**Background**

Owners and caretakers of family and small hotel pools need a robotic pool cleaner: an underwater machine that crawls over the floor, the walls and the waterline, scrubs them, and filters the water as it goes. One person puts it in, leaves it to run, lifts it out and rinses the filters at the poolside. We are a plastics moulder with one hand-assembly line, and expect to make 20,000 a year.

**Goals**

- Clean pools up to 15 x 6 m and 5 m deep, covering floor and walls twice within 2.5 hours.
- Filter at least 15 m³/h and hold back grit down to 60 µm.
- Hold at least 1.5 litres of leaves and grit between emptyings.
- Climb vertical walls and work sideways along them. The owner must be able to change the slant of the climb to suit the pool, without tools.
- Let the owner take out and rinse the filters without tools and without turning the machine over.

**Constraints**

- At most 500 x 500 mm in plan and 520 mm high, ready to run.
- At most 12.5 kg dry, without its cable.
- It is lifted out by hand while still full of water. The owner may also draw it up to the surface by its cable.
- It runs from our existing poolside supply, 29 V DC and 180 W, which stands 2 m back from the middle of a long side.
- Protection IP68 at 5 m, in chlorinated or salted water, with long spells in the sun.
- We have no welding or bonding of plastics. Joints must go together with screws, snaps or press fits, by hand.

## Design

**What the pool asks for**

A 15 x 6 m pool that is 5 m deep all over has 90 m² of floor and 210 m² of wall. Twice over in 150 minutes is 4 m² a minute. If I brush about 270 mm of width, I need 15 m/min over the ground.

At 5 m the water presses with 0.05 MPa. On a wall, nothing holds the machine except what I provide, so it must weigh little in water and be pushed against the tiles. Lifted out full it pulls an estimated 200 N on its handle, almost twice its dry weight.

**Staying on the wall**

A pump that blows backward could also drive the machine, but then nothing presses it on the wall. I stand an axial pump upright in the middle. It draws water in through the floor and throws it out of the top, so the filter flow is also the holding force.

The 60 mm impeller runs in a 62 mm duct round a 15 mm hub, which leaves about 2,840 mm². At 15 m³/h the water leaves at 1.5 m/s, and 4.2 kg/s x 1.5 m/s gives about 6 N. The blades rise 17 mm in 84 degrees, or 73 mm a turn, so at 2,800 rpm they could move water at 3.4 m/s without slip. That leaves room for the filters' resistance.

Foam floats and the sealed motor box lift about 3.3 kg. Every other hollow floods, and the machine should weigh 0.6 kg in water, with its buoyancy 39 mm above its centre of mass. That is 6 N of weight against 6 N of push. With drag, the grip has to be above 1, less whatever the suction under the floor adds. Soft foam rings on the rollers, 92 mm across, are there for that grip.

The handle carries floats and sets the climbing slant. Its pins sit in any of four seats a side, which turn it about 5 or 14 degrees either way. Pressing a catch down 8.8 mm frees a pin.

**Two sides that drive apart**

Steering by water jets would take pump power. I use one drive motor a side and steer by the difference. A single roller across the machine would then fight itself in every turn, so each roller is split: two halves turn freely on a fixed 25 mm PVC tube. Driving only one roller a side is simpler, but it loses its hold when that roller breaks the surface at the waterline. A toothed polyurethane track therefore ties front to rear, and its lugs catch on steps.

Each gearmotor gives 2.5 N m at 80 rpm. The pulley has 15 grooves and the end wheels 18, so the rollers turn at 67 rpm and the rings run at 19 m/min. Roller torque is 3 N m, or 65 N at the ring. The scrub brush may take 0.5 N m of its own, which is 0.9 N m at the pulley and leaves about 41 N a side. Climbing needs 6 N plus drag. Grip sets the limit, not the motor.

The track pulls 61 mm out from the motor's face: 99 N at rated torque and 213 N at the board's limit of 5.4 N m. I don't want the gearhead to carry that alone, so a ball bearing in the pulley runs on a spigot of the side panel. The hexagon drive has 0.4 mm of play, so that motor and panel needn't line up exactly.

If one end wheel jams, both runs at the other can pull 213 N plus about 35 N of preload, 497 N together. Over the 17 mm from wheel to seat, the PVC tube sees about 9 MPa and the acetal plug in its end about 10.

The rollers' fins only sweep. Between them I put a scrub brush, geared from the motor's shaft through 24, 35 and 13 teeth. Its tips run 1.7 times as fast as the machine, so they rub.

**Keeping water out of three motors**

Three separately canned motors would need leads and glands in the water. One box of glass-filled polypropylene holds all three and the control board. Its openings are a lid on an O-ring, one socket and three shafts.

Water presses the lid shut. As a bare 3.5 mm strip across the 86 mm between seal lines it would see 23 MPa, so I add ribs. Lips under the lid also prop the long walls. The box's 3 mm floor has no ribs yet and needs them: across 75 mm it sees 23 MPa too.

Each motor stands on a die-cast aluminium holder whose nose reaches into the water. It carries the shaft seal and takes the heat out, which a plastic holder would not do well. One holder fits all three motors, because both shaft sizes have seals of 19 mm outside diameter.

The shafts deliver about 101 W: 2 x 21 W for the tracks and 59 W for the pump. The 180 W supply covers that at any overall efficiency above 56%.

**Filters that lift out**

A bag under the machine would mean turning it over. The motor box fills the middle, so a cartridge stands on each side of it under its own door. The owner swings the handle aside, pushes a button, opens the door 29 degrees and lifts the cartridge.

Each has two pleated panels of 50 µm polyester. Four panels of 32 pleats give about 0.24 m² between their ribs, so water crosses at 17 mm/s. The room between the panels is about 1 litre a cartridge. Water enters at about 1 m/s, and a rubber flap keeps the dirt in when the pump stops.

**Making it**

At 20,000 a year moulds pay for nearly every piece. Without welding, hollow shapes must come off cores: the handle is one moulding with a long core from each end. Finned sleeves are short segments with one ring of flaps, so they draw straight from the mould. Casing, doors, side panels and handle are ASA for the sun, and the hidden frame is ABS. Cartridges are polypropylene, wheels and gears acetal. Roller tubes are sawn PVC pipe, and the foam rings are sliced from tube.

Motors, bearings, seals, screws and the 18 m floating cable with its plug are bought. The plug is 16 mm across and passes a 19 mm hole in the casing. No cable crosses a moving joint.

**Putting it together**

The motor unit is closed first, so that it can be leak-tested alone. It goes into the frame on two dowels and is screwed from below. Scrub brush and bottom cover follow, then cartridges, then the casing with doors and handle. Rollers rise into open seats from underneath. Gears, pulleys and tracks go on from the sides, and the side panels close everything. To change a track, the owner's dealer takes out four screws.

**Check against the brief**

- Size: met with the handle upright, as it floats in the water. 422 mm long over the rings, about 447 mm wide over the slanted handle and 466 mm high.
- Mass: met on an estimate of 11 kg.
- Reach: met. 2 m to the pool, 9.6 m to the far corner and 5 m down is 16.6 m of the 18 m cable.
- Coverage: 0.27 m x 19 m/min gives 5.1 m² a minute against 4. Overlap and turning are to be tested.
- Flow and sealing at 5 m: to be tested.
- Fineness: met by the 50 µm medium. Leaks past the panels' edges and the intakes are to be tested.
- Capacity: there is room for about 2 litres, but the flow that is left with 1.5 litres in it is to be tested.
- Filters out without tools or turning over: met.
- Supply: met at rated load, with 4.7 A of 6.2 A. The board limits each drive motor to 2.8 A and the pump motor to 6.3 A.
- Lifting full: 100 N a pin gives about 15 MPa in the pin. The whole handle is to be tested.
- Drawing up by the cable: a clamp passes the pull to the casing, but its grip is to be tested.
- Sun: not shown for outer parts that aren't ASA, such as the acetal buttons, polypropylene brush guards and polyurethane tracks. These need UV-stabilised grades.
- Climbing and slant: to be tested. This is the thinnest margin. With the handle upright, 102 N of buoyancy 39 mm out peels the tail off the wall with 4 N m, and 6 N at 165 mm holds only 1. On a wall the handle's floats swing it toward the nose, which takes off an estimated 2.5 N m, and the machine's weight in water takes off about 0.7. That leaves 0.8 against 1, so lower floats or more flow may be needed.
- No welding or bonding of plastics: met.

Some weak spots stay open. Dry rings hold the track's lugs nearly 8 mm off the floor, and soaked foam may not give enough to let them down; then it must be softer. The track has no tensioner and relies on being moulded 2% short; if it creeps slack, it needs one. A strip of 25 mm in the middle of each roller has no fins. The cable has no swivel, so the controller must unwind its turns. Acetal ages in chlorinated water, and the holders' uncoated seats are where corrosion would start. Both need a long soak test, and the seats a coating.

design.py (build123d, millimetres) builds the pieces and their assembly, and ends with product, the parts list, where each made piece names the folder of its shop programs. Its other words: bodies: what moves as one, the first standing still; joins: how the copies of a body hold; joints: a tree, each at 0 in the pose drawn; stops: copies that meet at the end of a range; couples: gears, screws, belts and cables; rolls: how it runs on the floor; springs: their two ends; cables: drawn only; order: each copy with the way it comes from, and how far; show: about six seconds of the product at work; along: threaded on before the wire is fixed; limbs: a latch, tab or flap that bends as part of its piece; yearly: how many are made in a year; spec: the ratings, loads, sizes and flows of such a product; drives: what moves each axis. Part 1 of 3:

FILE: design.py
"""Robotic pool cleaner: two tracks, split finned rollers, a scrub brush, an axial pump, two filter cartridges and a float handle."""
import math
from functools import cache

from build123d import *

# x runs along the rollers, y along the travel. Most pieces repeat half a turn about z.

# Moulding
WALL, THIN = 3.0, 2.5
DRAFT, RIB_DRAFT = 1.0, 0.6
PILOT = 0.8  # core hole over the size of a thread-forming screw
WELL_FLOOR, PIP = 2.0, 0.6  # under the side panel's screw heads; height of a snap pip

# Axes, as (y, z)
ROLLER_Y, ROLLER_Z = 165, 46
PULLEY_Z = 140
GUIDE_Y, GUIDE_Z = 65, 127
HINGE_Y, HINGE_Z = 141, 101.2
PIVOT_Z, HANDLE_YAW = 214, 14.1

# Track and its wheels
TRACK_X, TRACK_W, BAND = 168.5, 22, 3.0
TOOTH_PITCH, TOOTH_H, LUG_H = 10.6, 2.6, 6.5
WHEEL_TEETH, PULLEY_TEETH, TRACK_TEETH = 18, 15, 88
WHEEL_R, PULLEY_R = (n * TOOTH_PITCH / math.tau for n in (WHEEL_TEETH, PULLEY_TEETH))  # pitch radii
GUIDE_R, POST_R = 26, 18
TRACK_PRELOAD, TRACK_STRETCH = 4, 1.2  # the track is moulded 2% short: the guide wheels press it in, and the toothed wheels stretch it out to their pitch, so far
FLANGE_X, FLANGE_R, PULLEY_FLANGE_R = 191, 31.5, 28.5
WHEEL_END = FLANGE_X + THIN
DRIVE_FLOAT, SPIGOT_PLAY, HEX_PLAY = 0.8, 0.02, 0.4  # the pulley's bearing slides on the panel's spigot; its loose hexagon takes up the offset to the motor

# Gears down to the scrub brush, whose tips run at 1.7 times the robot's speed
MODULE, PRESSURE_ANGLE, BACKLASH, GEAR_X, GEAR_W = 2, 25, 0.4, 156.4, 8
PINION_TEETH, IDLER_TEETH, BRUSH_TEETH = 24, 35, 13
IDLER_Z = PULLEY_Z - MODULE * (PINION_TEETH + IDLER_TEETH) / 2
SCRUB_Z = IDLER_Z - MODULE * (IDLER_TEETH + BRUSH_TEETH) / 2
SCRUB_BITE, SCRUB_FINS, SPINDLE_AF, SPINDLE_BORE = 1.5, 8, 16, 10  # the floor bends each fin back by the bite
SCRUB_R = SCRUB_Z + SCRUB_BITE
SCRUB_FROM, SCRUB_TO, SCRUB_SEGMENTS = 14, 134, 4
SCRUB_STEP = (SCRUB_TO - SCRUB_FROM) / SCRUB_SEGMENTS
SCRUB_BEARINGS = (2, 138)  # where each 6001 begins
BEARING_D, BEARING_BORE, BEARING_W = 28, 12, 8  # 6001
HEX_AF, ADAPTOR_X, ADAPTOR_L = 16, 152, 28
IDLER_POST_D, IDLER_POST_END = 20, GEAR_X + 10

# Rollers
RING_D, RING_BORE, RING_X, RING_W = 92, 48, 98, 26
AXLE_D, AXLE_WALL, AXLE_END = 25, 2.5, 186
FLOOD_D, FLOOD_X = 6, (60, 110)  # cross holes that let the air out of the inner tube
TUBE_D, TUBE_WALL, TUBE_FROM, TUBE_TO = 45, 2, 11, 168
KEY_W, KEY_L = 6, 14
PIP_HOLES = (TUBE_FROM + 9, TUBE_TO - 21)
SLEEVE_D, SLEEVE_BORE, FIN_R, FIN_ROWS = 50, 44, 45.5, 14
SLIT, SLEEVE_SEGMENTS, END_FIN_X = 1.5, 3, 146
SLEEVE_STEP = (RING_X - TUBE_FROM) / SLEEVE_SEGMENTS
STOPPER_X, STOPPER_R, COLLAR_R = 155, 33, 27
PLUG_D = 16

# Frame
FLOOR_Z, TUB_X, TUB_Y = 18, 149, 115.5
LIP_Z, LIP_Y = 98.5, 143.5
TUNNEL_Y, TUNNEL_Z = 37, 73
ARM_X, ARM_BOX = 195, (86, 124, 24, 70)  # the box: y from, y to, z from, z to
BAY_Y, CHIMNEY_Z = 84.5, 30
INTAKE_X, INTAKE_L, INTAKE_W = -36, 152, 20
DRAIN_X, DRAIN_D = 88, 44
SUPPORT_SCREW_X, SILL_SCREW_Y = 7, 128
SILL_SCREWS = (-126, 126, SUPPORT_SCREW_X)  # the outer two stand by the casing's legs, which bring the handle's pull down
COVER_SCREWS = [(x, y) for x in (-118, 0, 118) for y in (-43.5, 43.5)]
BOX_SCREWS = [(x, y) for x in (-100, 100) for y in (-19, 19)]
DOWEL_D, DOWEL_X = 4.4, (-60, 80)  # the motor box's pins: one in a hole, one in a slot, so that it goes in one way
GUIDE_PLAY, GUIDE_TOP = 0.8, 45  # of the ribs that lead a cartridge onto its intake

# Body: the front profile draws in by the square of x, between these (y, z, radius) at the middle and at the corner
CORNER_X = 147
PROFILE_MIDDLE = [(132, 97, 0), (197, 124, 13), (161, 191, 210), (111, 254, 13), (0, 270, 380)]
PROFILE_CORNER = [(132, 88, 0), (169, 115, 13), (127, 192, 210), (85, 248, 13), (0, 255, 380)]
FLANK_ROWS = [(55, 168.9, 150), (80, 168.4, 148), (105, 167.9, 145), (130, 167.5, 139), (155, 167.1, 129), (180, 166.2, 116),
              (205, 160.8, 103), (230, 149, 93), (255, 133, 85), (280, 114, 80)]  # z, half width, y where the corner facet begins
FACET_SLOPE, CASING_Z, BAND_Y = 0.65, 86, 41
DOOR_EDGE = [(BAND_Y, 290, 0), (BAND_Y, 253, 6), (52.6, 242, 10), (56, 205, 80), (60, 172, 9), (83, 171.5, 0), (110, 137.5, 70), (119, 112, 225),
             (124, 88.5, 7), (140, 86, 0)]
DOOR_RECESS = [(0, 160, 150), (48, 162, 120), (141, 195, 0), (102, 202, 3), (65, 188, 3), (25, 190.5, 20)]
RECESS_DEPTH, DOOR_GAP, NOTCH_X, NOTCH_Y = 2.2, 0.6, 120, 152
REBATE_W, REBATE_T, SEAM_PLAY = 3.5, 2, 0.2  # the lip that a shut door lies on
CHANNEL_Z, CHANNEL_FALL = 253, 0.7
ARCH = [(95, 60, 0), (91, 144, 25), (0, 171.5, 25)]
DECK_FROM, DECK_TO, DECK_Z, GRILLE_SCREWS = -51, 68, 243, (-42, 60)
DUCT_R, GRILLE_Z, GATE_Z = 31, 266.6, 264.3
RELIEF_X, RELIEF_Z, RELIEF_LEAN, CABLE_D = -67, 263.6, 4.4, 13
RELIEF_HOLE, RELIEF_TAIL, TAIL_D, CORE_D = 19, 33, 17.8, 7  # the plug passes the hole; the cable's foam jacket ends with the tail
CLAMP_TOP, CLAMP_Z, CLAMP_END, CLAMP_BORE, CLAMP_EAR, CLAMP_SEAT = -3.5, -26, -30, 16.6, 12.5, 7.4
SLOT_Y, SLOT_H, HOUSING_X = 49.5, 15, 165.5
WINDOW_Y, WINDOW_Z = 21, 188.5
CATCH_X, CATCH_T, CATCH_HALF, CATCH_TOP, SEATS = 152.4, 4, 29.4, 215, (-12.8, 12.8)  # the slot's ends are the other two seats
PRESS_HALF, PRESS_Z, PRESS_TOP, WELL_Z = 17, 233.7, 243.4, 225.15  # the catch's button, and the floor of its well
STEM_X, STEM_T, RETAINER_BACK, CATCH_TRAVEL, LEDGE_Z = 138.5, 3, 133.6, 8.8, 203.8
CATCH_LEG, COLLAR_Z, SPRING_X, SPRING_SEAT = 6, 181.5, 147, 212
BUTTON_TRAVEL, BUTTON_AXIS, BUTTON_WALL, BUTTON_BOSS, DOOR_SWING = 5, -16, 5, 41, 29

# Side panel: outlines as (y, z, radius) at the skirt and at the flat face
PANEL_SKIRT = [(200, 19, 25), (200, 73, 28), (107, 87, 30), (97, 150, 34), (0, 189, 40)]
PANEL_FACE = [(190, 42, 8), (190, 59, 9), (84, 67, 46), (80, 139, 18), (0, 169, 22)]
PANEL_ROWS = [(166, -0.035), (170, -0.03), (174, -0.025), (178, -0.02), (182, -0.015), (186, -0.01), (190, -0.004), (194, 0.01), (197.6, 0.07),
              (200.8, 0.2), (203.4, 0.38), (205.9, 0.58), (208.4, 0.79), (211, 1)]  # x, share of the way from skirt to face
PANEL_LEAN, HOOD_Z, SKIRT_X = 0.05, 101.5, 194
LOW_SCREW_Y, LOW_SCREW_Z, LOW_SEAT, HIGH_SEAT = 130, 53, 206.5, 173
PANEL_SLOTS, PANEL_SLOT_Z = (-106, -35.5, 35.5, 106), 26.5
PANEL_PILOT, PILOT_SLOT = 9.75, 1.2
LABEL, BEAD_W, BEAD_H = (-16.5, 48.5, 45, 61), 3.8, 1  # the label's recess: y from, y to, z from, z to

# Handle, with x along its pivot
POD_FROM, SEAM_X, LEG_IN, LEG_OUT, LEG_W = 67, 198, 185, 215, 33
POD = [(0, 382.7, 0), (14.3, 383, 3), (73, 436, 19), (46, 472, 0)]
FLOAT = [(13, 386.5, 4), (68.5, 436.3, 15.5), (53, 457, 5), (0, 469, 120)]
CAP_FACE = [(12, 393.5, 7), (62, 438, 11), (49, 454, 14), (0, 469.5, 120)]
FINGER_NOTCH = [(12, 453, 4), (25, 473, 0)]
GRIP = [(0, 384.6, 0), (11.6, 384.9, 8), (23, 397, 12), (20, 417, 10), (0, 418.5, 60)]
LEG_SCREW_Z, PIN_D, PIN_END, COLLAR_X = 374, 14.6, 143, 174.3
SPIGOT_D, SPIGOT_FLAT = 11.8, 10.6  # the pin's seat in the leg
DIMPLE_D, DIMPLE_DEPTH, DIMPLE_PITCH, DIMPLE_ROWS = 2.2, 0.45, 4.6, 8

# Motor unit
BOX_X, BOX_Y, BOX_FLOOR, LID_Z, LID_T, END_WALL = 130, 38, 86, 176, 3.5, 3.5
RIM_X, RIM_Y, SEAL_X, SEAL_Y, SEAL_R = 146, 54, 135.2, 43, 12
SEAL_CORD, GROOVE_W, GROOVE_DEPTH = 4, 5.2, 3.1  # O-ring 215 x 4
LID_TOP = LID_Z + LID_T
HOLDER_W, HOLDER_H, HOLDER_BOLT_R, MOTOR_BOLT = 62, 12, 20.5, 25
NOSE_D, NOSE_H, LIP_SEAL_D, LIP_SEAL_W, MOTOR_PILOT = 32, 5, 19, 7, 19  # the holder's nose stands through the wall, in the water
HOLDER_RING, HOLDER_CORD, HOLDER_GROOVE_W, HOLDER_GROOVE_DEPTH = 50, 2.5, 3.4, 1.9  # O-ring 50 x 2.5
BOARD_L, BOARD_W, BOARD_T, BOARD_Z = 200, 68, 1.6, 95
BOARD_SCREWS = [(x, y) for x in (-62, 62) for y in (-29, 29)]
PLUG_Y, INLET_X = 28.5, 27.5  # the plugs stand along both edges of the board, by the open bay between the drive motors
POWER_PLUG_H, HALL_PLUG_H = 16.5, 10  # JST VH and XH, mated; only the low ones fit under the pump motor
PHASE_X, HALL_X = (-27.5, 25.5, 38.5), (-27.5, -9.5, 11)  # left drive, pump, right drive
SUPPLY_VOLTS, SUPPLY_WATTS = 29, 180
CYLINDER_FOOT, CYLINDER_Z, IMPELLER_Z = 29, LID_TOP + 10, 208
BLADE_Z, BLADE_RISE, BLADE_SWEEP = 3, 17, 84
SCREW_PITCH, SCREW_Y, SOCKET_X, SOCKET_Y, SOCKET_D = 54, 49.5, 69, 20, 16
FLOAT_X, FLOAT_H = 2 * SCREW_PITCH, 16
EAR_SCREWS = [(x, y) for x in (-FLOAT_X, FLOAT_X) for y in (-SCREW_Y, SCREW_Y)]
RIM_SCREWS = [(k * SCREW_PITCH, y) for k in (-1, 0, 1) for y in (-SCREW_Y, SCREW_Y)] + [(x, y) for x in (-141.5, 141.5) for y in (-20, 20)]
LID_SCREWS = EAR_SCREWS + RIM_SCREWS

# Filter cartridge
BAY_L, BAY_W, BAY_H, BAY_WALL = 250, 49, 168, 2.2
SKIRT_H, RAIL_H, HOOK_W, HOOK_L, HOOK_GRIP = 8, 10, 16, 20, 1.3
FILTER_L, FILTER_H, FILTER_T, FILTER_RIM, PLEATS = 245, 165, 9, 3.2, 32
GRIP_H, POST_X, POST_H = 30, 96, 50.7
FLAP_Z, FLAP_T, FLAP_HOLE, FLAP_ROOT, FLAP_LIFT = 16, 1.0, 3.2, 6.5, 70
FLAP_SCREWS = [(INTAKE_X + dx, 9.9) for dx in (-60, 0, 60)]

# In water the robot weighs 0.6 kg, and its buoyancy stands 39 above its centre of mass: the floats and the motor box lift 3.3 kg, and every other hollow floods

SIDE, FRONT, PLAN = Plane.YZ, Plane.XZ, Plane.XY  # sketches in (y, z), (x, z) and (x, y); FRONT looks along -y
CUT, KEEP = Mode.SUBTRACT, Mode.INTERSECT
HALF_TURN = [Location(), Location((0, 0, 0), (0, 0, 180))]


def slope(degrees):
    return math.tan(math.radians(degrees))


def sketch(corners, plane=PLAN, at=0.0):
    """A face through corners (u, v) or (u, v, radius), on the plane moved by at."""
    points, ends, edges = [Vector(c[0], c[1]) for c in corners], [], []
    for k, (corner, point) in enumerate(zip(corners, points)):
        radius = corner[2] if len(corner) > 2 else 0
        back, on = (points[k - 1] - point).normalized(), (points[(k + 1) % len(points)] - point).normalized()
        half = math.acos(max(-1, min(1, back.dot(on)))) / 2
        if radius:
            run = radius / math.tan(half)
            ends.append((point + back * run, point + (back + on).normalized() * radius * (1 / math.sin(half) - 1), point + on * run))
        else:
            ends.append((point,))
    for here, there in zip(ends, ends[1:] + ends[:1]):
        if len(here) == 3:
            edges.append(Edge.make_three_point_arc(*here))
        if (there[0] - here[-1]).length > 1e-4:
            edges.append(Edge.make_line(here[-1], there[0]))
    return Face(Wire(edges)).moved(plane.offset(at).location)


def inset(corners, gap):
    """The same corners, gap further inside."""
    points, out = [Vector(c[0], c[1]) for c in corners], []
    hand = math.copysign(1, sum(a.cross(b).Z for a, b in zip(points, points[1:] + points[:1])))
    for k, (corner, point) in enumerate(zip(corners, points)):
        a, b = (point - points[k - 1]).normalized(), (points[(k + 1) % len(points)] - point).normalized()
        moved = point + Vector(-a.Y - b.Y, a.X + b.X) * (hand * gap / (1 + a.dot(b)))
        radius = corner[2] if len(corner) > 2 else 0
        out.append((moved.X, moved.Y, radius and max(radius - gap * hand * math.copysign(1, a.cross(b).Z), 0.3)))
    return out


def both(half):
    """The right half of an outline, from the bottom up, with its mirror image."""
    return [*half, *((-c[0], *c[1:]) for c in reversed(half) if c[0])]


def span(u0, u1, v0, v1, radius=0):
    return [(u0, v0, radius), (u1, v0, radius), (u1, v1, radius), (u0, v1, radius)]


def oblong(w, h, radius=0, u=0, v=0):
    return span(u - w / 2, u + w / 2, v - h / 2, v + h / 2, radius)


def polar(radius, degrees):
    return radius * math.cos(math.radians(degrees)), radius * math.sin(math.radians(degrees))


def hexagon(across):
    return [polar(across / math.sqrt(3), 60 * k) for k in range(6)]


def drafted(corners, plane, start, end, draft=DRAFT):
    """Two sketches for a loft: the outline at start, and the same drawn in by the draft at end."""
    return [sketch(corners, plane, start), sketch(inset(corners, abs(end - start) * slope(draft)), plane, end)]


def prism(corners, plane, start, end, draft=DRAFT):
    if not draft:
        return Solid.extrude(sketch(corners, plane, start), plane.z_dir * (end - start))
    return Solid.make_loft([face.outer_wire() for face in drafted(corners, plane, start, end, draft)], ruled=True)


def peg(d, plane, u, v, start, end, draft=RIB_DRAFT):
    """A boss or core pin, d across at start and drawn in toward end."""
    base = Plane(plane.from_local_coords((u, v, start)), x_dir=plane.x_dir, z_dir=plane.z_dir * math.copysign(1, end - start))
    length = abs(end - start)
    return Solid.make_cone(d / 2, d / 2 - length * slope(draft), length, base) if draft else Solid.make_cylinder(d / 2, length, base)


def lead_in(d, plane, u, v, mouth, floor):
    """A 45 degree chamfer from mouth to floor on a hole d across."""
    return peg(d + 2 * abs(floor - mouth), plane, u, v, mouth, floor, 45)


def d_section(d, flat, plane, start, end):
    """A shaft with a flat, flat from its far side."""
    return peg(d, plane, 0, 0, start, end, 0) & prism(span(-d, d, -d, flat - d / 2), plane, start, end, 0)


def pilot(size, plane, u, v, mouth, floor):
    """The cored hole for a thread-forming screw."""
    return peg(size * PILOT + abs(floor - mouth) * slope(RIB_DRAFT), plane, u, v, mouth, floor)


def ring_of(shape, count, axis=Axis.X, start=0):
    return [shape.rotate(axis, start + 360 * k / count) for k in range(count)]


def twice(*shapes):
    """Each shape, and the same half a turn about z."""
    return [shape.moved(turn) for shape in shapes for turn in HALF_TURN]


def left_and_right(*shapes):
    return [*shapes, *(shape.mirror(Plane.YZ) for shape in shapes)]


# ---------------------------------------------------------------- body: casing, doors, outlet cover
@cache
def crown(depth):
    """Top, front and chin of the body, depth under its skin."""
    wires = []
    for x in range(-180, 181, 45):
        share = (x / CORNER_X) ** 2
        half = [(130, 58, 0), *(tuple(a + (b - a) * share for a, b in zip(m, c)) for m, c in zip(PROFILE_MIDDLE, PROFILE_CORNER))]
        wires.append(sketch(inset(both(half), depth), SIDE, x).outer_wire())
    return Solid.make_loft(wires)


@cache
def flanks(depth):
    """Sides and corner facets of the body, depth under its skin."""
    wires = []
    for k, (z, x, y) in enumerate(FLANK_ROWS):
        below, above = FLANK_ROWS[max(k - 1, 0)], FLANK_ROWS[min(k + 1, len(FLANK_ROWS) - 1)]
        lean = math.hypot(1, (above[1] - below[1]) / (above[0] - below[0]))
        knee = x - y * slope(0.7)
        quarter = [(knee, y, 22), (knee - FACET_SLOPE * 90, y + 90, 0)]
        half = [*((u, -v, r) for u, v, r in reversed(quarter)), (x, 0, 2500), *quarter]
        wires.append(sketch(inset(both(half), depth * lean), PLAN, z).outer_wire())
    return Solid.make_loft(wires)


CHANNEL = Location((0, -BAND_Y, CHANNEL_Z), (CHANNEL_FALL, 0, 0))  # the floor of the finger channel at the door's edge
BROW = CHANNEL * Location((0, -39, 0.3), (8, 0, 0))  # beyond the button it falls away


def channel(depth, half=30, place=CHANNEL):
    """The finger channel that runs from the outlet cover out over a door, and widens on its way."""
    floor, top = (both([(half + 22 + wider + depth / 2, -110, 0), (half + wider + depth / 2, back, 0)]) for wider, back in ((0, depth / 2), (41, 11 + depth)))
    return Solid.make_loft([sketch(floor, PLAN, -depth).outer_wire(), sketch(top, PLAN, 17 - depth).outer_wire()], ruled=True).moved(place)


@cache
def body(depth):
    with BuildPart() as solid:
        add(crown(depth))
        add(flanks(depth), mode=KEEP)
        if not depth:
            fillet([crease for crease in new_edges(crown(0), flanks(0), combined=solid.part) if crease.position_at(0.5).Z > 92], 4)
        add(twice(channel(depth)), mode=CUT)
        add(twice(channel(depth, 40, BROW)), mode=CUT)
    return solid.part


def door_room(gap):
    """What the front door takes of the body, seen from the side."""
    corners = [(-y, z, r) for y, z, r in DOOR_EDGE] + [(-140, 70, 0), (-230, 70, 0), (-230, 290, 0)]
    return prism(inset(corners, gap), SIDE, -185, 185, 0)


def recess(depth):
    """The smile between the door's upper and lower panels."""
    return prism(inset(both(DOOR_RECESS), -depth / 2), FRONT, 100, 200, -RIB_DRAFT) - crown(depth + RECESS_DEPTH)


def chin_notches(gap=0.0):
    sill = both([(NOTCH_X + gap, 60, 0), (NOTCH_X + gap, 112, 0)])
    return [prism(sill, FRONT, NOTCH_Y + gap, 100, -RIB_DRAFT), prism(both([(157 + gap, 60), (157 + gap, 104)]), FRONT, HINGE_Y + 2 + gap, 100, -RIB_DRAFT)]


def pin_windows():
    return left_and_right(prism(span(NOTCH_X - 7.5, NOTCH_X + 0.5, 90, HINGE_Z + 3), FRONT, HINGE_Y, 170, -RIB_DRAFT))


@cache
def make_filter_door():
    with BuildPart() as door:
        add(body(0))
        add(door_room(DOOR_GAP / 2), mode=KEEP)
        add(recess(0), mode=CUT)
        # The seam across the flanks steps in below it, not above
        add(prism([(-30, 172.5), (-84, 172.5), (-106, 187, 40), (-124, 196.5), (-200, 196.5), (-200, 70), (-30, 70)], SIDE, -180, 180, 0) - flanks(0.6), mode=CUT)
        add(body(WALL) - recess(WALL), mode=CUT)
        add(chin_notches(), mode=CUT)
        # Hinge pins on the feet
        knuckle = prism([(-HINGE_Y + 4, HINGE_Z - 3.1, 3), (-HINGE_Y + 4, HINGE_Z + 3.5, 3), (-153.5, HINGE_Z + 4.5), (-143.4, HINGE_Z - 3.3)], SIDE, NOTCH_X + 0.2, NOTCH_X + 4, 0)
        add(left_and_right(knuckle & prism(span(NOTCH_X + 0.1, NOTCH_X + 3.9, 90, 110), FRONT, 155, 135, RIB_DRAFT)))
        add(pin_windows(), mode=CUT)
        add(left_and_right(peg(5, SIDE, -HINGE_Y, HINGE_Z, NOTCH_X + 1, NOTCH_X - 7, 0)))
        # Slot for the button, and the boss of its guide screw
        add(prism(span(-12.3, 12.3, -7, 4), FRONT, 31.3, -3, -RIB_DRAFT).moved(CHANNEL), mode=CUT)
        post = peg(7.6, FRONT, 0, BUTTON_AXIS, BUTTON_BOSS, 90, -1.4) + prism(span(-0.8, 0.8, BUTTON_AXIS, -1), FRONT, BUTTON_BOSS + 1, 90, -RIB_DRAFT)
        add(post.moved(CHANNEL) & body(WALL / 2))
        add(peg(3.5, FRONT, 0, BUTTON_AXIS, BUTTON_BOSS, 84, 1.4).moved(CHANNEL) & body(WALL + 0.3), mode=CUT)
    return door.part


def button_pocket():
    """The room for the guide screw's head."""
    return prism(span(-9.7, 9.7, -24, 0.5), FRONT, 1, BUTTON_WALL)


@cache
def make_door_button():
    """Slides forward in the door; its tongue lies under the outlet cover's strike."""
    with BuildPart() as button:
        loft(drafted(span(-20, 20, 0.3, 2.6, 1), FRONT, 1, 32, RIB_DRAFT), ruled=True)
        loft(drafted(span(-16, 16, 2, 4, 0.9), FRONT, 1, 4, RIB_DRAFT), ruled=True)  # thumb ridge
        add(left_and_right(prism(span(9.5, 12, -21, 1), FRONT, 1, 26, RIB_DRAFT), prism(span(11, 17, -5.6, -3.4), FRONT, 1, 26, RIB_DRAFT)))
        extrude(sketch(span(-11.6, 11.6, -20.6, 1), FRONT, BUTTON_WALL), THIN)
        add(button_pocket(), mode=CUT)
        loft(drafted(span(-9, 9, -6, -2.9), FRONT, BUTTON_WALL + 1, -4.5, RIB_DRAFT), ruled=True)  # tongue
        extrude(sketch([(1.9, -6), (4.6, -6), (4.6, -3.9)], SIDE), 10, both=True, mode=CUT)
        add(peg(4.5, FRONT, 0, BUTTON_AXIS, 0, 10, 0), mode=CUT)
    return button.part


def handle_housing():
    """The ribbed frame on the casing's side round the handle's slot and catch."""
    with BuildPart() as housing:
        outline = both([(SLOT_Y + THIN, 204, 10), (SLOT_Y + THIN, 240, 12), (24, 241, 4), (20, 243, 0)])
        loft(drafted(outline, SIDE, HOUSING_X, 132, -RIB_DRAFT), ruled=True)
        for way in (1, -1):
            pocket = [(way * 20.5, 224.5, 0), (way * SLOT_Y, 224.5, 0), (way * SLOT_Y, 237.5, 9), (way * 20.5, 238.4, 0)]
            ribs = [prism(oblong(1.3, 24, 0, way * (26 + 5.2 * k), 231), SIDE, HOUSING_X - 1, 130, -RIB_DRAFT) for k in range(4)]
            add(prism(pocket, SIDE, HOUSING_X, 131, RIB_DRAFT).cut(*ribs), mode=CUT)
        add(body(WALL / 2), mode=CUT)
        # Ledges that stop the catch's wings and guide its ends, and a shelf for the wall that guides its stem
        add([prism(span(way * (CATCH_HALF + 0.25), way * 40, LEDGE_Z, 207.5), SIDE, 160, CATCH_X, 0) for way in (1, -1)])
        add(prism(span(-12, 12, WELL_Z - THIN, WELL_Z + 1), SIDE, 152, STEM_X + STEM_T + 0.25, 0))
    return housing.part


def button_well(gap=0.0):
    """The room for the catch's button, open upward."""
    half = PRESS_HALF + 0.25 + gap
    return prism(span(134, 170, -half, half), PLAN, WELL_Z - gap, 244, -RIB_DRAFT)


def well_walls():
    """One behind the button's skirt, one before its stem."""
    top, guide = PRESS_TOP - 3 - CATCH_TRAVEL, STEM_X + STEM_T + 0.25
    return [prism(span(160, 162.5, -19, 19), PLAN, WELL_Z - 1, top), prism(span(guide, guide + THIN, -12, 12), PLAN, WELL_Z, top, RIB_DRAFT)]


def casing_windows():
    """What the side slide cuts through the casing."""
    windows = [prism(oblong(2 * SLOT_Y, SLOT_H, 7.3, 0, PIVOT_Z), SIDE, 146, 170, -RIB_DRAFT)]
    for way in (1, -1):
        windows.append(prism(oblong(3.6, 3.1, 0, way * (WINDOW_Y - 0.6), WINDOW_Z), SIDE, 158, 170, 0))
        windows.append(prism(oblong(6.5, 5, 0, way * WINDOW_Y, WINDOW_Z), SIDE, 163.5, 170, 0))
    return windows


SILL = both([(NOTCH_X - 0.5, -147, 2), (NOTCH_X - 0.5, -135, 0), (140, -135, 0), (152, -119, 0), (161, -119, 0), (165, -117.2, 0), (165, -114.5, 0)])
SILL_TOP = both([(20, -160, 0), (90, -162, 0), (170, -162, 0), (170, -114.5, 0)])
SILL_Z = 111


def sill():
    """The ledge under a door: an inverted channel with the hinge cradles and the screw bosses."""
    with BuildPart() as ledge:
        loft(drafted(SILL, PLAN, SILL_Z, LIP_Z), ruled=True)
        hollow = both([(NOTCH_X - 3.2, -144.4), (NOTCH_X - 3.2, -132.4), (138.6, -132.4), (150, -117.1)])
        loft(drafted(hollow, PLAN, LIP_Z, SILL_Z), ruled=True, mode=CUT)
        add([prism(SILL, PLAN, SILL_Z, SILL_Z + THIN, 0), prism(SILL_TOP, PLAN, SILL_Z, SILL_Z + THIN, 0) & body(WALL + SEAM_PLAY)])  # the shut door's chin lies under its edge
        extrude(sketch(oblong(2 * NOTCH_X - 5, 2.3, 0, 0, -145.55), PLAN, LIP_Z - 2.2), 2.2)  # apron over the frame's lip
        add([peg(9.5, PLAN, x, -SILL_SCREW_Y, LIP_Z, SILL_Z + 1, -RIB_DRAFT) for x in SILL_SCREWS])
        add([prism(oblong(7, 3, 0, x, -SILL_SCREW_Y - 4), PLAN, LIP_Z, SILL_Z + 1, -RIB_DRAFT) for x in SILL_SCREWS[:2]])  # webs to the wall
        add([pilot(5, PLAN, x, -SILL_SCREW_Y, LIP_Z, SILL_Z + 0.6) for x in SILL_SCREWS], mode=CUT)
        cradle = [(-HINGE_Y - 2.8, 95, 0), (-HINGE_Y + 2.8, 95, 0), (-HINGE_Y + 2.7, HINGE_Z + 2.7, 2.6), (-HINGE_Y - 2.7, HINGE_Z + 2.7, 2.6)]
        add(left_and_right(prism(cradle, SIDE, NOTCH_X - 8, NOTCH_X + 1, 0)), mode=CUT)
    return ledge.part


def deck(gap, half_width):
    """The outlet cover's plan, gap longer at each end."""
    return span(DECK_FROM - gap, DECK_TO + gap, -half_width, half_width)


def casing_side():
    """The right half of the band between the doors. A rebate follows each door's inside, so that the pump draws no water past its edge; it runs out above the sill."""
    right = prism(span(DUCT_R + 14, 200, -130, 130), PLAN, CASING_Z, 280, 0)
    rebate = (door_room(-3) - door_room(REBATE_W)) & prism(oblong(400, 228), PLAN, 80, 285, 0)
    with BuildPart() as side:
        add(body(0) & right)
        add(body(WALL).cut(*twice(rebate)), mode=CUT)
        add(body(WALL + REBATE_T), mode=CUT)
        add([(room & prism(span(0, 184, -140, 140), PLAN, 75, 285, 0)) - body(WALL + SEAM_PLAY) for room in twice(door_room(-DOOR_GAP / 2))], mode=CUT)
        extrude(sketch(both(ARCH), SIDE), 180, mode=CUT)
        add(twice(prism(span(-200, -121.2, 70, 99), SIDE, -180, 180, 0)), mode=CUT)
        add(handle_housing())
        add([*casing_windows(), button_well()], mode=CUT)
        add(well_walls())
    return side.part


@cache
def make_casing():
    with BuildPart() as casing:
        add(twice(casing_side(), sill()))
        # Sunken deck under the outlet cover
        add(prism(deck(2.7, BAND_Y - 0.9), PLAN, DECK_Z, 270, -DRAFT) & body(WALL / 2))
        loft(drafted(deck(0.2, 50), PLAN, DECK_Z + THIN, 275, -DRAFT), ruled=True, mode=CUT)
        add([peg(8.5, PLAN, x, 0, DECK_Z, DECK_Z - 8) for x in GRILLE_SCREWS])
        add([peg(2 * DUCT_R + 6, PLAN, 0, 0, DECK_Z - 1, 255, 0), *(pilot(4, PLAN, x, 0, DECK_Z + WALL, DECK_Z - 9) for x in GRILLE_SCREWS)], mode=CUT)
        add(peg(RELIEF_HOLE, PLAN, RELIEF_X, 0, 250, 270, 0), mode=CUT)
        extrude(sketch(oblong(-2 * RELIEF_X, 60), PLAN, GATE_Z), 3, mode=CUT)  # a flat for the gate
    return casing.part


@cache
def make_outlet_cover():
    with BuildPart() as cover:
        loft(drafted(deck(-0.1, BAND_Y - DOOR_GAP / 2), PLAN, DECK_Z + THIN, 275), ruled=True)
        add(twice(channel(0)), mode=CUT)
        add(crown(0), mode=KEEP)
        add(crown(THIN).cut(*twice(channel(THIN))), mode=CUT)
        add(twice(prism([(0.9 - BAND_Y, CHANNEL_Z - 2.6), (4 - BAND_Y, CHANNEL_Z - 2.6), (4.1 - BAND_Y, CHANNEL_Z + 2.6), (0.9 - BAND_Y, CHANNEL_Z - 0.1)], SIDE, -12, 12, 0)))  # strikes for the door buttons
        revolve(sketch([(0, DECK_Z + 3.5), (DUCT_R + 2, DECK_Z + 3.5), (DUCT_R + 2.25, GRILLE_Z - 2), (DUCT_R + 2, GRILLE_Z), (0, GRILLE_Z)], FRONT), Axis.Z)
        revolve(sketch([(0, DECK_Z), (DUCT_R, DECK_Z), (DUCT_R - 0.3, 270), (0, 270)], FRONT), Axis.Z, mode=CUT)
        # Grille: two rings, a hub and eight spokes
        for inside, outside in ((0, 4.5), (12, 14), (21, 23)):
            revolve(sketch(span(inside, outside, GRILLE_Z - WALL, GRILLE_Z), FRONT), Axis.Z)
        add(ring_of(prism(span(3, DUCT_R + 0.6, -1, 1), PLAN, GRILLE_Z, GRILLE_Z - 5, RIB_DRAFT), 8, Axis.Z, 22.5))
        for x in GRILLE_SCREWS:
            add(peg(12.6, PLAN, x, 0, DECK_Z + THIN, 270, -RIB_DRAFT) & crown(THIN / 2))
            add([peg(8.4, PLAN, x, 0, DECK_Z + 2 * THIN, 270, -RIB_DRAFT), peg(4.4, PLAN, x, 0, 240, 260, 0)], mode=CUT)
    return cover.part


RELIEF_BEND, RELIEF_ANGLE = 46, 53
RELIEF = Location((RELIEF_X, 0, RELIEF_Z), (0, -RELIEF_LEAN, 0))  # square on the crown


def relief_section(degrees):
    """The place across the strain relief so far round its bend."""
    return Location((-RELIEF_BEND, 0, 2.5), (0, -degrees, 0)) * Pos(RELIEF_BEND, 0, 0)


def relief_bore(gap=0.0):
    """The bend and the straight run of the cable's way."""
    bend = Solid.revolve(Face(Wire.make_circle(CABLE_D / 2 + 0.1 + gap, Plane((0, 0, 2.5)))), RELIEF_ANGLE + 2, Axis((-RELIEF_BEND, 0, 2.5), (0, -1, 0)))
    return [bend, peg(CABLE_D + 0.3 + 2 * gap, PLAN, 0, 0, -RELIEF_TAIL - 30, 3, 0)]


@cache
def make_strain_relief():
    with BuildPart() as relief:
        steps = [(RELIEF_ANGLE + 1) * k / 4 - 1 for k in range(5)]
        loft([Face(Wire.make_circle(12 - 2.2 * a / RELIEF_ANGLE)).moved(relief_section(a)) for a in steps])
        for k in range(8):  # slots, crosswise in turn
            slot = prism(span(-16, 16, 3, 16), PLAN, -0.8, 0.8, 0)
            add([side.moved(relief_section(4.5 + 5.2 * k)) for side in ring_of(slot, 2, Axis.Z, 90 * (k % 2))], mode=CUT)
        # Flange; neck, tail and end bead for the cable clamp
        tail, neck = TAIL_D / 2, RELIEF_HOLE / 2 + 0.15
        revolve(sketch([(0, -RELIEF_TAIL), (tail, -RELIEF_TAIL), (tail + 1, CLAMP_END - 1.4), (tail + 1, CLAMP_END - 0.2), (tail, CLAMP_END - 0.2), (tail, CLAMP_TOP), (neck, CLAMP_TOP + 0.8),
                        (neck, 0), (15, 0), (15, 2.5, 1.5), (0, 2.5)], FRONT), Axis.Z)
        add(relief_bore(), mode=CUT)
    return relief.part


@cache
def make_cable_clamp():
    """One of two halves that squeeze the strain relief's tail onto the cable and bear on the casing's underside."""
    with BuildPart() as half:
        add(peg(22.4, PLAN, 0, 0, CLAMP_END, CLAMP_TOP, 0))
        loft(drafted(span(-11.6, 11.6, CLAMP_TOP - 2.8, CLAMP_TOP), FRONT, 0, 16, RIB_DRAFT), ruled=True)
        add(prism(span(-20, 20, CLAMP_END, CLAMP_TOP), FRONT, 0, 16, RIB_DRAFT), mode=KEEP)
        add([peg(8, FRONT, -CLAMP_EAR, CLAMP_Z, 0, CLAMP_SEAT), peg(8, FRONT, CLAMP_EAR, CLAMP_Z, 0, 10)])
        grip = 2 * CLAMP_Z - CLAMP_END + 2
        revolve(sketch([(0, CLAMP_END), (CLAMP_BORE / 2, CLAMP_END), (CLAMP_BORE / 2, grip), (TAIL_D / 2 + 0.1, grip + 1), (TAIL_D / 2 + 0.1, CLAMP_TOP), (0, CLAMP_TOP)], FRONT), Axis.Z, mode=CUT)
        add([peg(4.3, FRONT, -CLAMP_EAR, CLAMP_Z, 0, 12, 0), pilot(4, FRONT, CLAMP_EAR, CLAMP_Z, 0, 10)], mode=CUT)
    return half.part


# ---------------------------------------------------------------- side panel and brush guard
def panel_outline(share):
    return both([tuple(a + (b - a) * share for a, b in zip(s, f)) for s, f in zip(PANEL_SKIRT, PANEL_FACE)])


@cache
def panel_body(depth):
    wires = []
    for k, (x, share) in enumerate(PANEL_ROWS):
        before, after = PANEL_ROWS[max(k - 1, 0)], PANEL_ROWS[min(k + 1, len(PANEL_ROWS) - 1)]
        bevel = math.atan2(21 * (after[1] - before[1]), after[0] - before[0])
        sunk = depth * (1 if share == 1 else math.sin(bevel))
        lean = PANEL_LEAN * min(max((x - 188) / 23, 0), 1)
        plane = Plane((x - sunk + 100 * lean - (depth > 0 and k == 0), 0, 0), x_dir=(0, 1, 0), z_dir=(1, 0, lean))
        wires.append(sketch(inset(panel_outline(share), depth * (math.tan(bevel / 2) if share == 1 else math.cos(bevel))), plane).outer_wire())
    return Solid.make_loft(wires)


def panel_face(z):
    """How far out the panel's flat face lies at that height."""
    return PANEL_ROWS[-1][0] + (100 - z) * PANEL_LEAN


PANEL_SCREWS = [(way * y, z, seat) for y, z, seat in ((GUIDE_Y, GUIDE_Z, HIGH_SEAT), (LOW_SCREW_Y, LOW_SCREW_Z, LOW_SEAT)) for way in (1, -1)]
TRACK_WINDOW = [(168.6, 200), (168.6, HOOD_Z + 0.4), (SKIRT_X, HOOD_Z, 3), (SKIRT_X, 0), (150, 0), (150, 200)]


def roller_notches(gap=0.0):
    return [prism(oblong(37 + 2 * gap, 30 + 2 * gap, 2, way * ROLLER_Y, 12), SIDE, 190, 203 + gap, DRAFT) for way in (1, -1)]


@cache
def make_side_panel():
    with BuildPart() as panel:
        add(panel_body(0))
        loft(drafted(inset(panel_outline(0), -3), SIDE, 167, 171), ruled=True)  # flange against the casing
        bead = [(170, HOOD_Z + BEAD_W + 0.3), (SKIRT_X + BEAD_W, HOOD_Z + BEAD_W, 5), (SKIRT_X + BEAD_W, 86), (170, 86)]
        add(panel_body(-BEAD_H) & prism(bead, FRONT, -124, 124, 0))  # round the track's windows
        add(panel_body(WALL), mode=CUT)
        extrude(sketch(TRACK_WINDOW, FRONT), 220, both=True, mode=CUT)
        add(roller_notches(), mode=CUT)
        # Inside: screw wells, rings that keep the guide wheels, sockets for the axles and the pulley's spigot
        inner = [peg(14.6, SIDE, y, z, seat - WELL_FLOOR, 216, -RIB_DRAFT) for y, z, seat in PANEL_SCREWS]
        for way in (1, -1):
            inner.append(peg(41, SIDE, way * GUIDE_Y, GUIDE_Z, FLANGE_X + 0.5, 216, -RIB_DRAFT) - peg(37.4, SIDE, way * GUIDE_Y, GUIDE_Z, FLANGE_X, 217))
            inner.append(peg(PLUG_D + 4.6, SIDE, way * ROLLER_Y, ROLLER_Z, 199.5, 216, -RIB_DRAFT) - peg(PLUG_D + 0.6, SIDE, way * ROLLER_Y, ROLLER_Z, 199, 217)
                         - lead_in(PLUG_D + 0.5, SIDE, way * ROLLER_Y, ROLLER_Z, 199.4, 200.4))
            boss = HIGH_SEAT - WELL_FLOOR  # the frame's bosses pilot the panel, one in a hole and one in a slot
            slot = oblong(PANEL_PILOT + PILOT_SLOT, PANEL_PILOT, 4.6, -GUIDE_Y, GUIDE_Z)
            socket = ([peg(PANEL_PILOT, SIDE, GUIDE_Y, GUIDE_Z, boss, boss - 3, 0), lead_in(PANEL_PILOT - 0.05, SIDE, GUIDE_Y, GUIDE_Z, boss - 3, boss - 2)] if way > 0 else
                      [prism(slot, SIDE, boss, boss - 3, 0), prism(inset(slot, -0.6), SIDE, boss - 3, boss - 2.3, 45)])
            inner.append(peg(14.6, SIDE, way * GUIDE_Y, GUIDE_Z, boss, boss - 3).cut(*socket))
            inner.append(prism(oblong(22, 1.6, 0, way * sum(ARM_BOX[:2]) / 2, 50), SIDE, TUB_X + 47.6, 216, -RIB_DRAFT))  # keeps the side float in
        r, tip, shoulder = (BEARING_BORE - SPIGOT_PLAY) / 2, WHEEL_END - BEARING_W, WHEEL_END + DRIVE_FLOAT
        spigot = [(tip, 3.7), (tip, r - 1), (tip + 1.5, r), (shoulder, r), (shoulder, 7.4), (216, 7.65), (216, 3.35)]
        inner.append(Solid.revolve(sketch(spigot), 360, Axis.X).moved(Pos(0, 0, PULLEY_Z)))
        inner.append(peg(19, SIDE, 0, SCRUB_Z, TRACK_X + 0.5, 216, -RIB_DRAFT) - peg(15.4, SIDE, 0, SCRUB_Z, TRACK_X, 217))  # keeps the brush gear in
        add([feature & panel_body(WALL / 2) for feature in inner])
        add([peg(10.2, SIDE, y, z, seat, 218, -RIB_DRAFT) for y, z, seat in PANEL_SCREWS], mode=CUT)
        add([peg(5.8, SIDE, y, z, seat - 4, seat + 1, 0) for y, z, seat in PANEL_SCREWS], mode=CUT)
        add([prism(oblong(13, 4, 0, y, PANEL_SLOT_Z), SIDE, 196, 215, -DRAFT) for y in PANEL_SLOTS], mode=CUT)
        add([lead_in(10.8 if seat == HIGH_SEAT else 10.2, SIDE, y, z, panel_face(z) + 1, panel_face(z) - 0.8) for y, z, seat in PANEL_SCREWS], mode=CUT)
        label = [(panel_face(z) - 0.3, z) for z in LABEL[2:]] + [(220, z) for z in LABEL[:1:-1]]
        add(prism(label, FRONT, -LABEL[1], -LABEL[0], 0), mode=CUT)
    return panel.part


GUARD_Z, GUARD_X, GUARD_Y, GUARD_NOTCHES = LIP_Z - THIN, 162, 185, (-112, 0, 112)
GUARD_R, GUARD_T = RING_D / 2 + 2, 2  # the arch stands 2 clear of the rings, which grow when stretched on


def over_roller(radius):
    return peg(2 * radius, SIDE, -ROLLER_Y, ROLLER_Z, -GUARD_X - 1, GUARD_X + 1, 0)


@cache
def make_brush_guard():
    with BuildPart() as guard:
        extrude(sketch(span(-GUARD_Y, -ROLLER_Y, 88, GUARD_Z), SIDE), GUARD_X, both=True)
        add(over_roller(GUARD_R + GUARD_T), mode=KEEP)
        plan = both([(GUARD_X, -ROLLER_Y, 0), (GUARD_X, -146, 0), (GUARD_X - THIN, -146, 0), (GUARD_X - THIN, -153, 0), (134, -153, 0), (134, -119, 0)])
        extrude(sketch(plan, PLAN, GUARD_Z - THIN), THIN, dir=(0, 0, 1))
        extrude(sketch([(-179.3, 92), (-179.9, GUARD_Z, 0.5), (-181.9, GUARD_Z, 0.5), (-183.2, 92.4, 2), (-GUARD_Y, 91), (-GUARD_Y, 88)], SIDE), GUARD_X, both=True)  # upturned lip
        add([prism(oblong(7, 6, 0, x, -181), PLAN, GUARD_Z - 0.8, GUARD_Z + 1, 0) for x in GUARD_NOTCHES], mode=CUT)
        add(over_roller(GUARD_R), mode=CUT)
        fan = [(-GUARD_Y, 90.4), (-180, 78, 1), (-165, 83.5, 35), (-148, 81, 1), (-144, 89), (-146, GUARD_Z - THIN), (-146, GUARD_Z - 1), (-174, GUARD_Z - 1.6)]
        add(left_and_right(prism(span(GUARD_X - THIN, GUARD_X, -190, -140), PLAN, GUARD_Z - 1, 77) & prism(fan, SIDE, 150, 170, 0)))
        add([peg(5.5, PLAN, x, -SILL_SCREW_Y, 90, 100, 0) for x in SILL_SCREWS], mode=CUT)
    return guard.part


# ---------------------------------------------------------------- handle
def pod(depth, start):
    """A float pod's outside, depth under its skin, from the seam inward."""
    return prism(inset(both(POD), depth), SIDE, SEAM_X + (depth > 0), start, RIB_DRAFT)


def leg(depth):
    """The inner half of a leg with its gusset, depth under its skin."""
    wires = []
    for y, shy in ((0, 0), (7, 0.4), (11.5, 1.8), (14.8, 4.2), (LEG_W / 2, 7)):
        y, x, z = y * (1 - 2 * depth / LEG_W), LEG_IN + shy + depth, 381 + shy / 5 + depth
        corners = [(SEAM_X + (depth > 0), 190), (x, 190), (x, z, 31 + depth), (96, z + 1), (90, 392), (SEAM_X + (depth > 0), 392)]
        wires.append(sketch(corners, FRONT, y).outer_wire())
    half = Solid.make_loft(wires, ruled=True)
    return half.fuse(half.mirror(Plane.XZ)) & prism(leg_outline(depth - 0.3 * (not depth)), SIDE, SEAM_X + 1, 90, RIB_DRAFT * (depth > 0))


def leg_outline(depth):
    half = LEG_W / 2 - depth
    return both([(half, PIVOT_Z - half - 1, half - 0.5), (half, 400, 0)])


POD_MOUTH = both([(29, 438.5, 5), (62, 467, 0), (62, 480, 0)])


def pod_mouth(gap=0.0):
    return Solid.extrude(sketch(inset(POD_MOUTH, -gap), SIDE, POD_FROM - 4), Vector(1, 0, -slope(DRAFT)) * (LEG_OUT - POD_FROM))


def grip_dimples():
    """Staggered rows on one flank of half the grip."""
    flank = Wire([edge for edge in sketch(both(GRIP), SIDE).edges() if edge.center().Y > 1])
    dimples = []
    for row in range(DIMPLE_ROWS):
        share = 0.5 + (row - (DIMPLE_ROWS - 1) / 2) * 0.8 * DIMPLE_PITCH / flank.length
        at, way = flank.position_at(share), flank.tangent_at(share)
        inward = Vector(0, -abs(way.Z), way.Y * math.copysign(1, way.Z))
        dimple = Solid.make_cone(DIMPLE_D, 0, 2 * DIMPLE_DEPTH, Plane(at - inward * DIMPLE_DEPTH, x_dir=(1, 0, 0), z_dir=inward))
        for k in range(13):
            dimples.append(dimple.moved(Pos((k + 0.25 + 0.5 * (row % 2)) * DIMPLE_PITCH, 0, 0)))
    return dimples


@cache
def make_handle():
    with BuildPart() as half:
        add([pod(0, POD_FROM - 3), leg(0)])
        extrude(sketch(both([(0, POD_FROM - 1.2), (80, POD_FROM + 0.4), (80, -1)][::-1]), Plane((0, 0, 0), x_dir=(0, 1, 0), z_dir=(0, 0, -1)), -300), 200, dir=(0, 0, 1), mode=CUT)
        extrude(sketch(both(GRIP), SIDE), POD_FROM + 1, dir=(1, 0, 0))
        blend = [sketch(inset(both(GRIP), -grow), SIDE, POD_FROM + x).outer_wire() for x, grow in ((-6.5, -0.3), (-3, 0.6), (-1.2, 2), (0.6, 5))]
        add(Solid.make_loft(blend, ruled=True) & pod(0.3, POD_FROM - 8))
        add(Solid.revolve(sketch([(COLLAR_X, 0), (COLLAR_X, 10, 2.6), (LEG_IN + 3, 10), (LEG_IN + 3, 0)]), 360, Axis.X).moved(Pos(0, 0, PIVOT_Z)))
        add([pod(WALL, POD_FROM + WALL), leg(WALL), pod_mouth()], mode=CUT)
        loft(drafted(inset(both(GRIP), WALL), SIDE, POD_FROM + 4, 1.5, RIB_DRAFT), ruled=True, mode=CUT)
        # Inside the leg: screw bosses and cross ribs
        add(peg(9.5, SIDE, 0, LEG_SCREW_Z, SEAM_X, 160, -RIB_DRAFT) & leg(WALL / 2))
        add([prism(oblong(LEG_W - 4, 1.8, 0, 0, z), SIDE, SEAM_X - 1, LEG_IN, -RIB_DRAFT) & leg(WALL / 2) for z in range(240, 341, 25)])
        add(peg(17, SIDE, 0, PIVOT_Z, SEAM_X, LEG_IN + 1, -RIB_DRAFT))
        add([pilot(5, SIDE, 0, LEG_SCREW_Z, SEAM_X, 178), d_section(SPIGOT_D + 0.1, SPIGOT_FLAT + 0.1, SIDE, COLLAR_X - 1, SEAM_X + 1).moved(Pos(0, 0, PIVOT_Z))], mode=CUT)
        add(prism(span(-3, 3, 190, PIVOT_Z - 11), SIDE, SEAM_X - 2, SEAM_X + 1, -5), mode=CUT)  # the leg floods and drains here
    with BuildPart() as handle:
        add(twice(half.part))
        dimples = grip_dimples()
        add(twice(*dimples, *(dimple.mirror(Plane.XZ) for dimple in dimples)), mode=CUT)
    return handle.part

def cover_body(depth):
    """The Y-shaped outside of a leg cover, depth under its skin."""
    half = LEG_W / 2
    outline = both([(half, PIVOT_Z - half - 1.3, half - 0.5), (half, POD[1][1] + 2, 8), POD[2], (52, 464, 0)])
    rows = [(SEAM_X - (depth > 0), 0), (208 - depth / 3, 0.25), (212.5 - depth * 0.7, 1.7), (LEG_OUT - depth, 4.2 - depth * 0.55)]
    shell = Solid.make_loft([sketch(inset(outline, depth + shy), SIDE, x).outer_wire() for x, shy in rows], ruled=True)
    return shell - prism([(208.5 - depth, 180), (208.5 - depth, 275), (216 - depth, 292), (220, 292), (220, 180)], FRONT, -30, 30, 0)


def cap_window(gap):
    return prism(inset(both(CAP_FACE), -gap), SIDE, 205, 218, 0) + prism(both([(30, 440), (58, 464), (58, 480)]), SIDE, 196, 218, -DRAFT)


@cache
def make_leg_cover():
    with BuildPart() as cover:
        add(cover_body(0))
        add(cover_body(THIN), mode=CUT)
        add(cap_window(0.7), mode=CUT)
        add([peg(14.6, SIDE, 0, z, SEAM_X, 216, -RIB_DRAFT) & cover_body(THIN / 2) for z in (LEG_SCREW_Z, PIVOT_Z)])
        add([peg(10.2, SIDE, 0, z, SEAM_X + THIN, 218, -RIB_DRAFT) for z in (LEG_SCREW_Z, PIVOT_Z)], mode=CUT)
        add([peg(5.5, SIDE, 0, z, 196, 204, 0) for z in (LEG_SCREW_Z, PIVOT_Z)], mode=CUT)
        add([lead_in(10.2, SIDE, 0, z, face + 1, face - 0.9) for z, face in ((LEG_SCREW_Z, LEG_OUT), (PIVOT_Z, 208.5))], mode=CUT)
    return cover.part


@cache
def make_pivot_pin():
    """Its flat keeps it from turning with its screw; its tip, against the catch's stem, keeps the handle from sliding sideways."""
    with BuildPart() as pin:
        r, seat = PIN_D / 2, SPIGOT_D / 2
        revolve(sketch([(PIN_END, 3.4), (PIN_END, r - 1.9), (PIN_END + 9, r - 0.24), (COLLAR_X, r), (COLLAR_X, seat), (SEAM_X - 1.1, seat), (SEAM_X - 0.1, seat - 0.8),
                        (SEAM_X - 0.1, 2.08), (COLLAR_X + 8, 1.91), (COLLAR_X + 8, 2.7), (COLLAR_X - 3, 2.85), (COLLAR_X - 4, 3.1)]), Axis.X)
        flat = SPIGOT_FLAT - seat
        extrude(sketch([(COLLAR_X, flat), (SEAM_X - 1.1, flat), (SEAM_X, flat - 0.9), (SEAM_X, r), (COLLAR_X, r)], FRONT), r, both=True, mode=CUT)
    return pin.part


def float_body(depth, start, end):
    """The float's section, which tapers with the pod toward the grip."""
    return prism(inset(both(FLOAT), depth + (SEAM_X - start) * slope(RIB_DRAFT)), SIDE, start, end, RIB_DRAFT)


def finger_notch(depth, start, end):
    return prism(inset(both(FINGER_NOTCH), -depth), SIDE, start, end, 3)


@cache
def make_float_sleeve():
    with BuildPart() as sleeve:
        add(float_body(0, SEAM_X - 0.2, POD_FROM + WALL + 0.3))
        add(float_body(0, POD_FROM + WALL + 0.3, POD_FROM) & prism(inset(POD_MOUTH, 0.4), SIDE, 75, 60))  # nose, flush with the pod's end
        add(finger_notch(0, POD_FROM - 1, POD_FROM + 22), mode=CUT)
        room = float_body(2, SEAM_X, POD_FROM + WALL + 2.3) + (float_body(2, POD_FROM + WALL + 2.3, POD_FROM + 2) & prism(inset(POD_MOUTH, 2.4), SIDE, 75, 60))
        add(room - finger_notch(2, POD_FROM - 1, POD_FROM + 24), mode=CUT)
        add(peg(4, SIDE, 0, 446, POD_FROM - 1, POD_FROM + 0.4, 30), mode=CUT)  # gate dimple
        # Air leaves by the finger notch, water enters low down, at the nose and the rim
        add([peg(3, SIDE, 0, 461, POD_FROM + 21, POD_FROM + 25), peg(5, SIDE, 0, 396, POD_FROM + 3, POD_FROM + 6)], mode=CUT)
        add(prism(span(-5, 5, 380, 395), SIDE, SEAM_X - 2.2, SEAM_X, -5), mode=CUT)
    return sleeve.part


@cache
def make_float_cap():
    def cap(depth):
        rows = [(SEAM_X - (depth > 0), 0), (207, 0.2), (212.2 - depth, 2.2)]
        rim = Solid.make_loft([sketch(inset(both(FLOAT), depth + shy), SIDE, x).outer_wire() for x, shy in rows], ruled=True)
        return rim + prism(inset(both(CAP_FACE), depth), SIDE, 205, LEG_OUT - depth) - finger_notch(depth, LEG_OUT + 1, 201.5 - depth)

    with BuildPart() as shell:
        add(cap(0))
        add(cap(2), mode=CUT)
        add(peg(6, SIDE, 0, 436, LEG_OUT + 1, LEG_OUT - 0.4, 30), mode=CUT)  # gate dimple
        add(peg(3, SIDE, 0, 460, 203, SEAM_X), mode=CUT)  # lets the air out
    return shell.part


@cache
def make_handle_float():
    with BuildPart() as foam:
        add(float_body(2.3, SEAM_X + 1.2, POD_FROM + 24.5))
    return foam.part


def under_button():
    """The room between the catch's stem and its button's skirt."""
    return prism(span(STEM_X + STEM_T + 0.2, HOUSING_X - 2.2, PRESS_Z - 2, PRESS_TOP - 3), FRONT, PRESS_HALF + 1, -PRESS_HALF - 1, -0.5)


@cache
def make_handle_catch():
    """A button on a stem over a bar with three teeth, whose flanks stand above the middle of the handle's pin. Stem and leg guide it over 50 mm."""
    with BuildPart() as catch:
        foot = WINDOW_Z + THIN / 2 + CATCH_TRAVEL + 0.5
        bar = both([(CATCH_LEG, COLLAR_Z - 1, 1), (CATCH_LEG, foot, 1), (35, foot, 0), (35, LEDGE_Z, 0), (CATCH_HALF, LEDGE_Z, 0), (CATCH_HALF, CATCH_TOP, 0)])
        loft(drafted(bar, SIDE, CATCH_X, CATCH_X + CATCH_T, RIB_DRAFT), ruled=True)
        half = PIN_D / 2 + 0.7
        add([prism(span(y - half, y + half, PIVOT_Z - SLOT_H / 2 - 0.1, 230, half - 0.4), SIDE, CATCH_X, CATCH_X + 5, -DRAFT) for y in SEATS], mode=CUT)
        bridge = [sketch(span(SEATS[0] + half + shy, SEATS[1] - half - shy, SPRING_SEAT + shy, CATCH_TOP + shy), SIDE, x) for x, shy in ((CATCH_X, 0), (STEM_X, 0.13))]
        loft(bridge, ruled=True)  # the spring's seat
        extrude(sketch(both([(4.6, SPRING_SEAT + 0.2), (4.6, CATCH_TOP), (PRESS_HALF, CATCH_TOP), (PRESS_HALF, PRESS_Z + 2)]), SIDE, STEM_X), STEM_T, dir=(1, 0, 0))
        add(prism(span(-PRESS_HALF, PRESS_HALF, PRESS_Z, PRESS_TOP, 1.5), SIDE, STEM_X, HOUSING_X + 0.5, RIB_DRAFT) - under_button())
    return catch.part


@cache
def make_catch_retainer():
    """Snaps into the two windows under the slot, guides the catch and its spring, and shuts slot and button off from the pump's suction."""
    floor, half, middle = WINDOW_Z - THIN / 2, SLOT_Y + THIN, CATCH_X + CATCH_T / 2
    with BuildPart() as retainer:
        loft(drafted(span(RETAINER_BACK, 175, -half, half), PLAN, floor, 243, RIB_DRAFT), ruled=True)
        loft(drafted(span(RETAINER_BACK + 2.8, 180, 2.8 - half, half - 2.8), PLAN, floor + THIN, 245, -RIB_DRAFT), ruled=True, mode=CUT)
        add(flanks(WALL + 0.2), mode=KEEP)
        add([prism(span(44 * way, 60 * way, 214, 250), SIDE, 130, 170, 0) - flanks(WALL + REBATE_T + 0.3) for way in (1, -1)], mode=CUT)  # for the doors' rebates
        add([prism(span(RETAINER_BACK + 1.5, STEM_X - 0.15, y - 1.2, y + 1.2), PLAN, floor + THIN, 234, RIB_DRAFT) for y in (-12, 12)])  # behind the stem
        loft(drafted(span(139.5, 141.7, -14, 14), PLAN, floor, LID_TOP + 0.3), ruled=True)  # foot on the motor unit
        loft(drafted(oblong(CATCH_T + 4.8, 2 * CATCH_LEG + 4.8, 2, middle), PLAN, floor, COLLAR_Z), ruled=True)  # collar round the catch's leg
        loft(drafted(oblong(CATCH_T + 0.4, 2 * CATCH_LEG + 0.4, 0, middle), PLAN, COLLAR_Z, floor + THIN, -RIB_DRAFT), ruled=True, mode=CUT)
        for way in (1, -1):
            extrude(sketch([(x, way * y) for x, y in ((147, 18.9), (170, 18.9), (170, 22.7), (147, 22.7))], PLAN, floor), THIN, dir=(0, 0, 1), mode=CUT)
            arm = [(146, 20), (165, 20), (165, 21.6), (163.7, 22.8), (163.7, 22.1), (146, 22.1)]
            extrude(sketch([(x, way * y) for x, y in arm], PLAN, floor), THIN, dir=(0, 0, 1))
        add(peg(4.4, PLAN, SPRING_X, 0, floor + THIN, SPRING_SEAT - CATCH_TRAVEL - 0.5))
    return retainer.part


# ---------------------------------------------------------------- track, rollers and gears
def track_run():
    """The pitch line from the pulley's top round the rear roller to the middle of the ground run: (centre, radius, from, to), clockwise where the radius is positive."""
    wheels = [(Vector(0, PULLEY_Z), PULLEY_R - TRACK_STRETCH), (Vector(GUIDE_Y, GUIDE_Z), TRACK_PRELOAD - GUIDE_R - LUG_H - BAND / 2),
              (Vector(ROLLER_Y, ROLLER_Z), WHEEL_R - TRACK_STRETCH)]
    leaves = [math.atan2((b - a).Y, (b - a).X) + math.acos((ra - rb) / (b - a).length) for (a, ra), (b, rb) in zip(wheels, wheels[1:])]
    return [(*wheel, start, end) for wheel, start, end in zip(wheels, [math.pi / 2, *leaves], [*leaves, -math.pi / 2])]


def track_edges(out):
    """Half of the track's line, out from the pitch line."""
    edges, last = [], None
    for centre, radius, start, end in track_run():
        a, b, c = (centre + Vector(math.cos(t), math.sin(t)) * (radius + out) for t in (start, (start + end) / 2, end))
        if last is not None:
            edges.append(Edge.make_line(last, a))
        edges.append(Edge.make_three_point_arc(a, b, c))
        last = c
    return [*edges, Edge.make_line(last, (0, last.Y))]


HALF_TRACK = sum(edge.length for edge in track_edges(0))


def track_spots():
    """Where each tooth of the track stands, with y pointing out of the loop."""
    line, spots = Wire(track_edges(0)), []
    for k in range(TRACK_TEETH // 2 + 1):
        at, way = line.position_at(2 * k / TRACK_TEETH), line.tangent_at(2 * k / TRACK_TEETH)
        turn = math.degrees(math.atan2(way.Y, way.X))
        spots += [(k, Location((side * at.X, at.Y, 0), side * turn)) for side in (1, -1)[:1 + (0 < k < TRACK_TEETH // 2)]]
    return spots


def roller_phase():
    """How far the rear roller is turned, so that its wheel meets the track's teeth."""
    pitch, radius = 2 * HALF_TRACK / TRACK_TEETH, WHEEL_R - TRACK_STRETCH
    teeth_round = (HALF_TRACK - ROLLER_Y - math.pi / 2 * radius) / pitch
    return math.degrees((teeth_round - round(teeth_round)) * pitch / radius)


@cache
def make_track():
    def loop(out):
        half = track_edges(out)
        return Wire([*half, *(edge.mirror(Plane.YZ) for edge in half)])

    with BuildPart() as lug:
        extrude(sketch(both([(4.0, 0.8), (2.6, BAND / 2 + LUG_H, 1.6)])), TRACK_W)
        extrude(sketch([(0, 0), (0, BAND / 2 + LUG_H + 0.1, 3.5), (TRACK_W, BAND / 2 + LUG_H + 0.1, 3.5), (TRACK_W, 0)], Plane((0, 0, 0), x_dir=(0, 0, 1), z_dir=(-1, 0, 0))), 6, both=True, mode=KEEP)
    tooth = prism(both([(1.4, -BAND / 2 - TOOTH_H), (2.6, -0.8)]), PLAN, 0, TRACK_W, 0)
    flat = Solid.extrude(Face(loop(BAND / 2), [loop(-BAND / 2)]), (0, 0, TRACK_W))
    with BuildPart() as track:
        spots = track_spots()
        add([shape.moved(SIDE.location) for shape in (flat, *(tooth.moved(spot) for k, spot in spots), *(lug.part.moved(spot) for k, spot in spots if k % 2 == 0))])
    return track.part
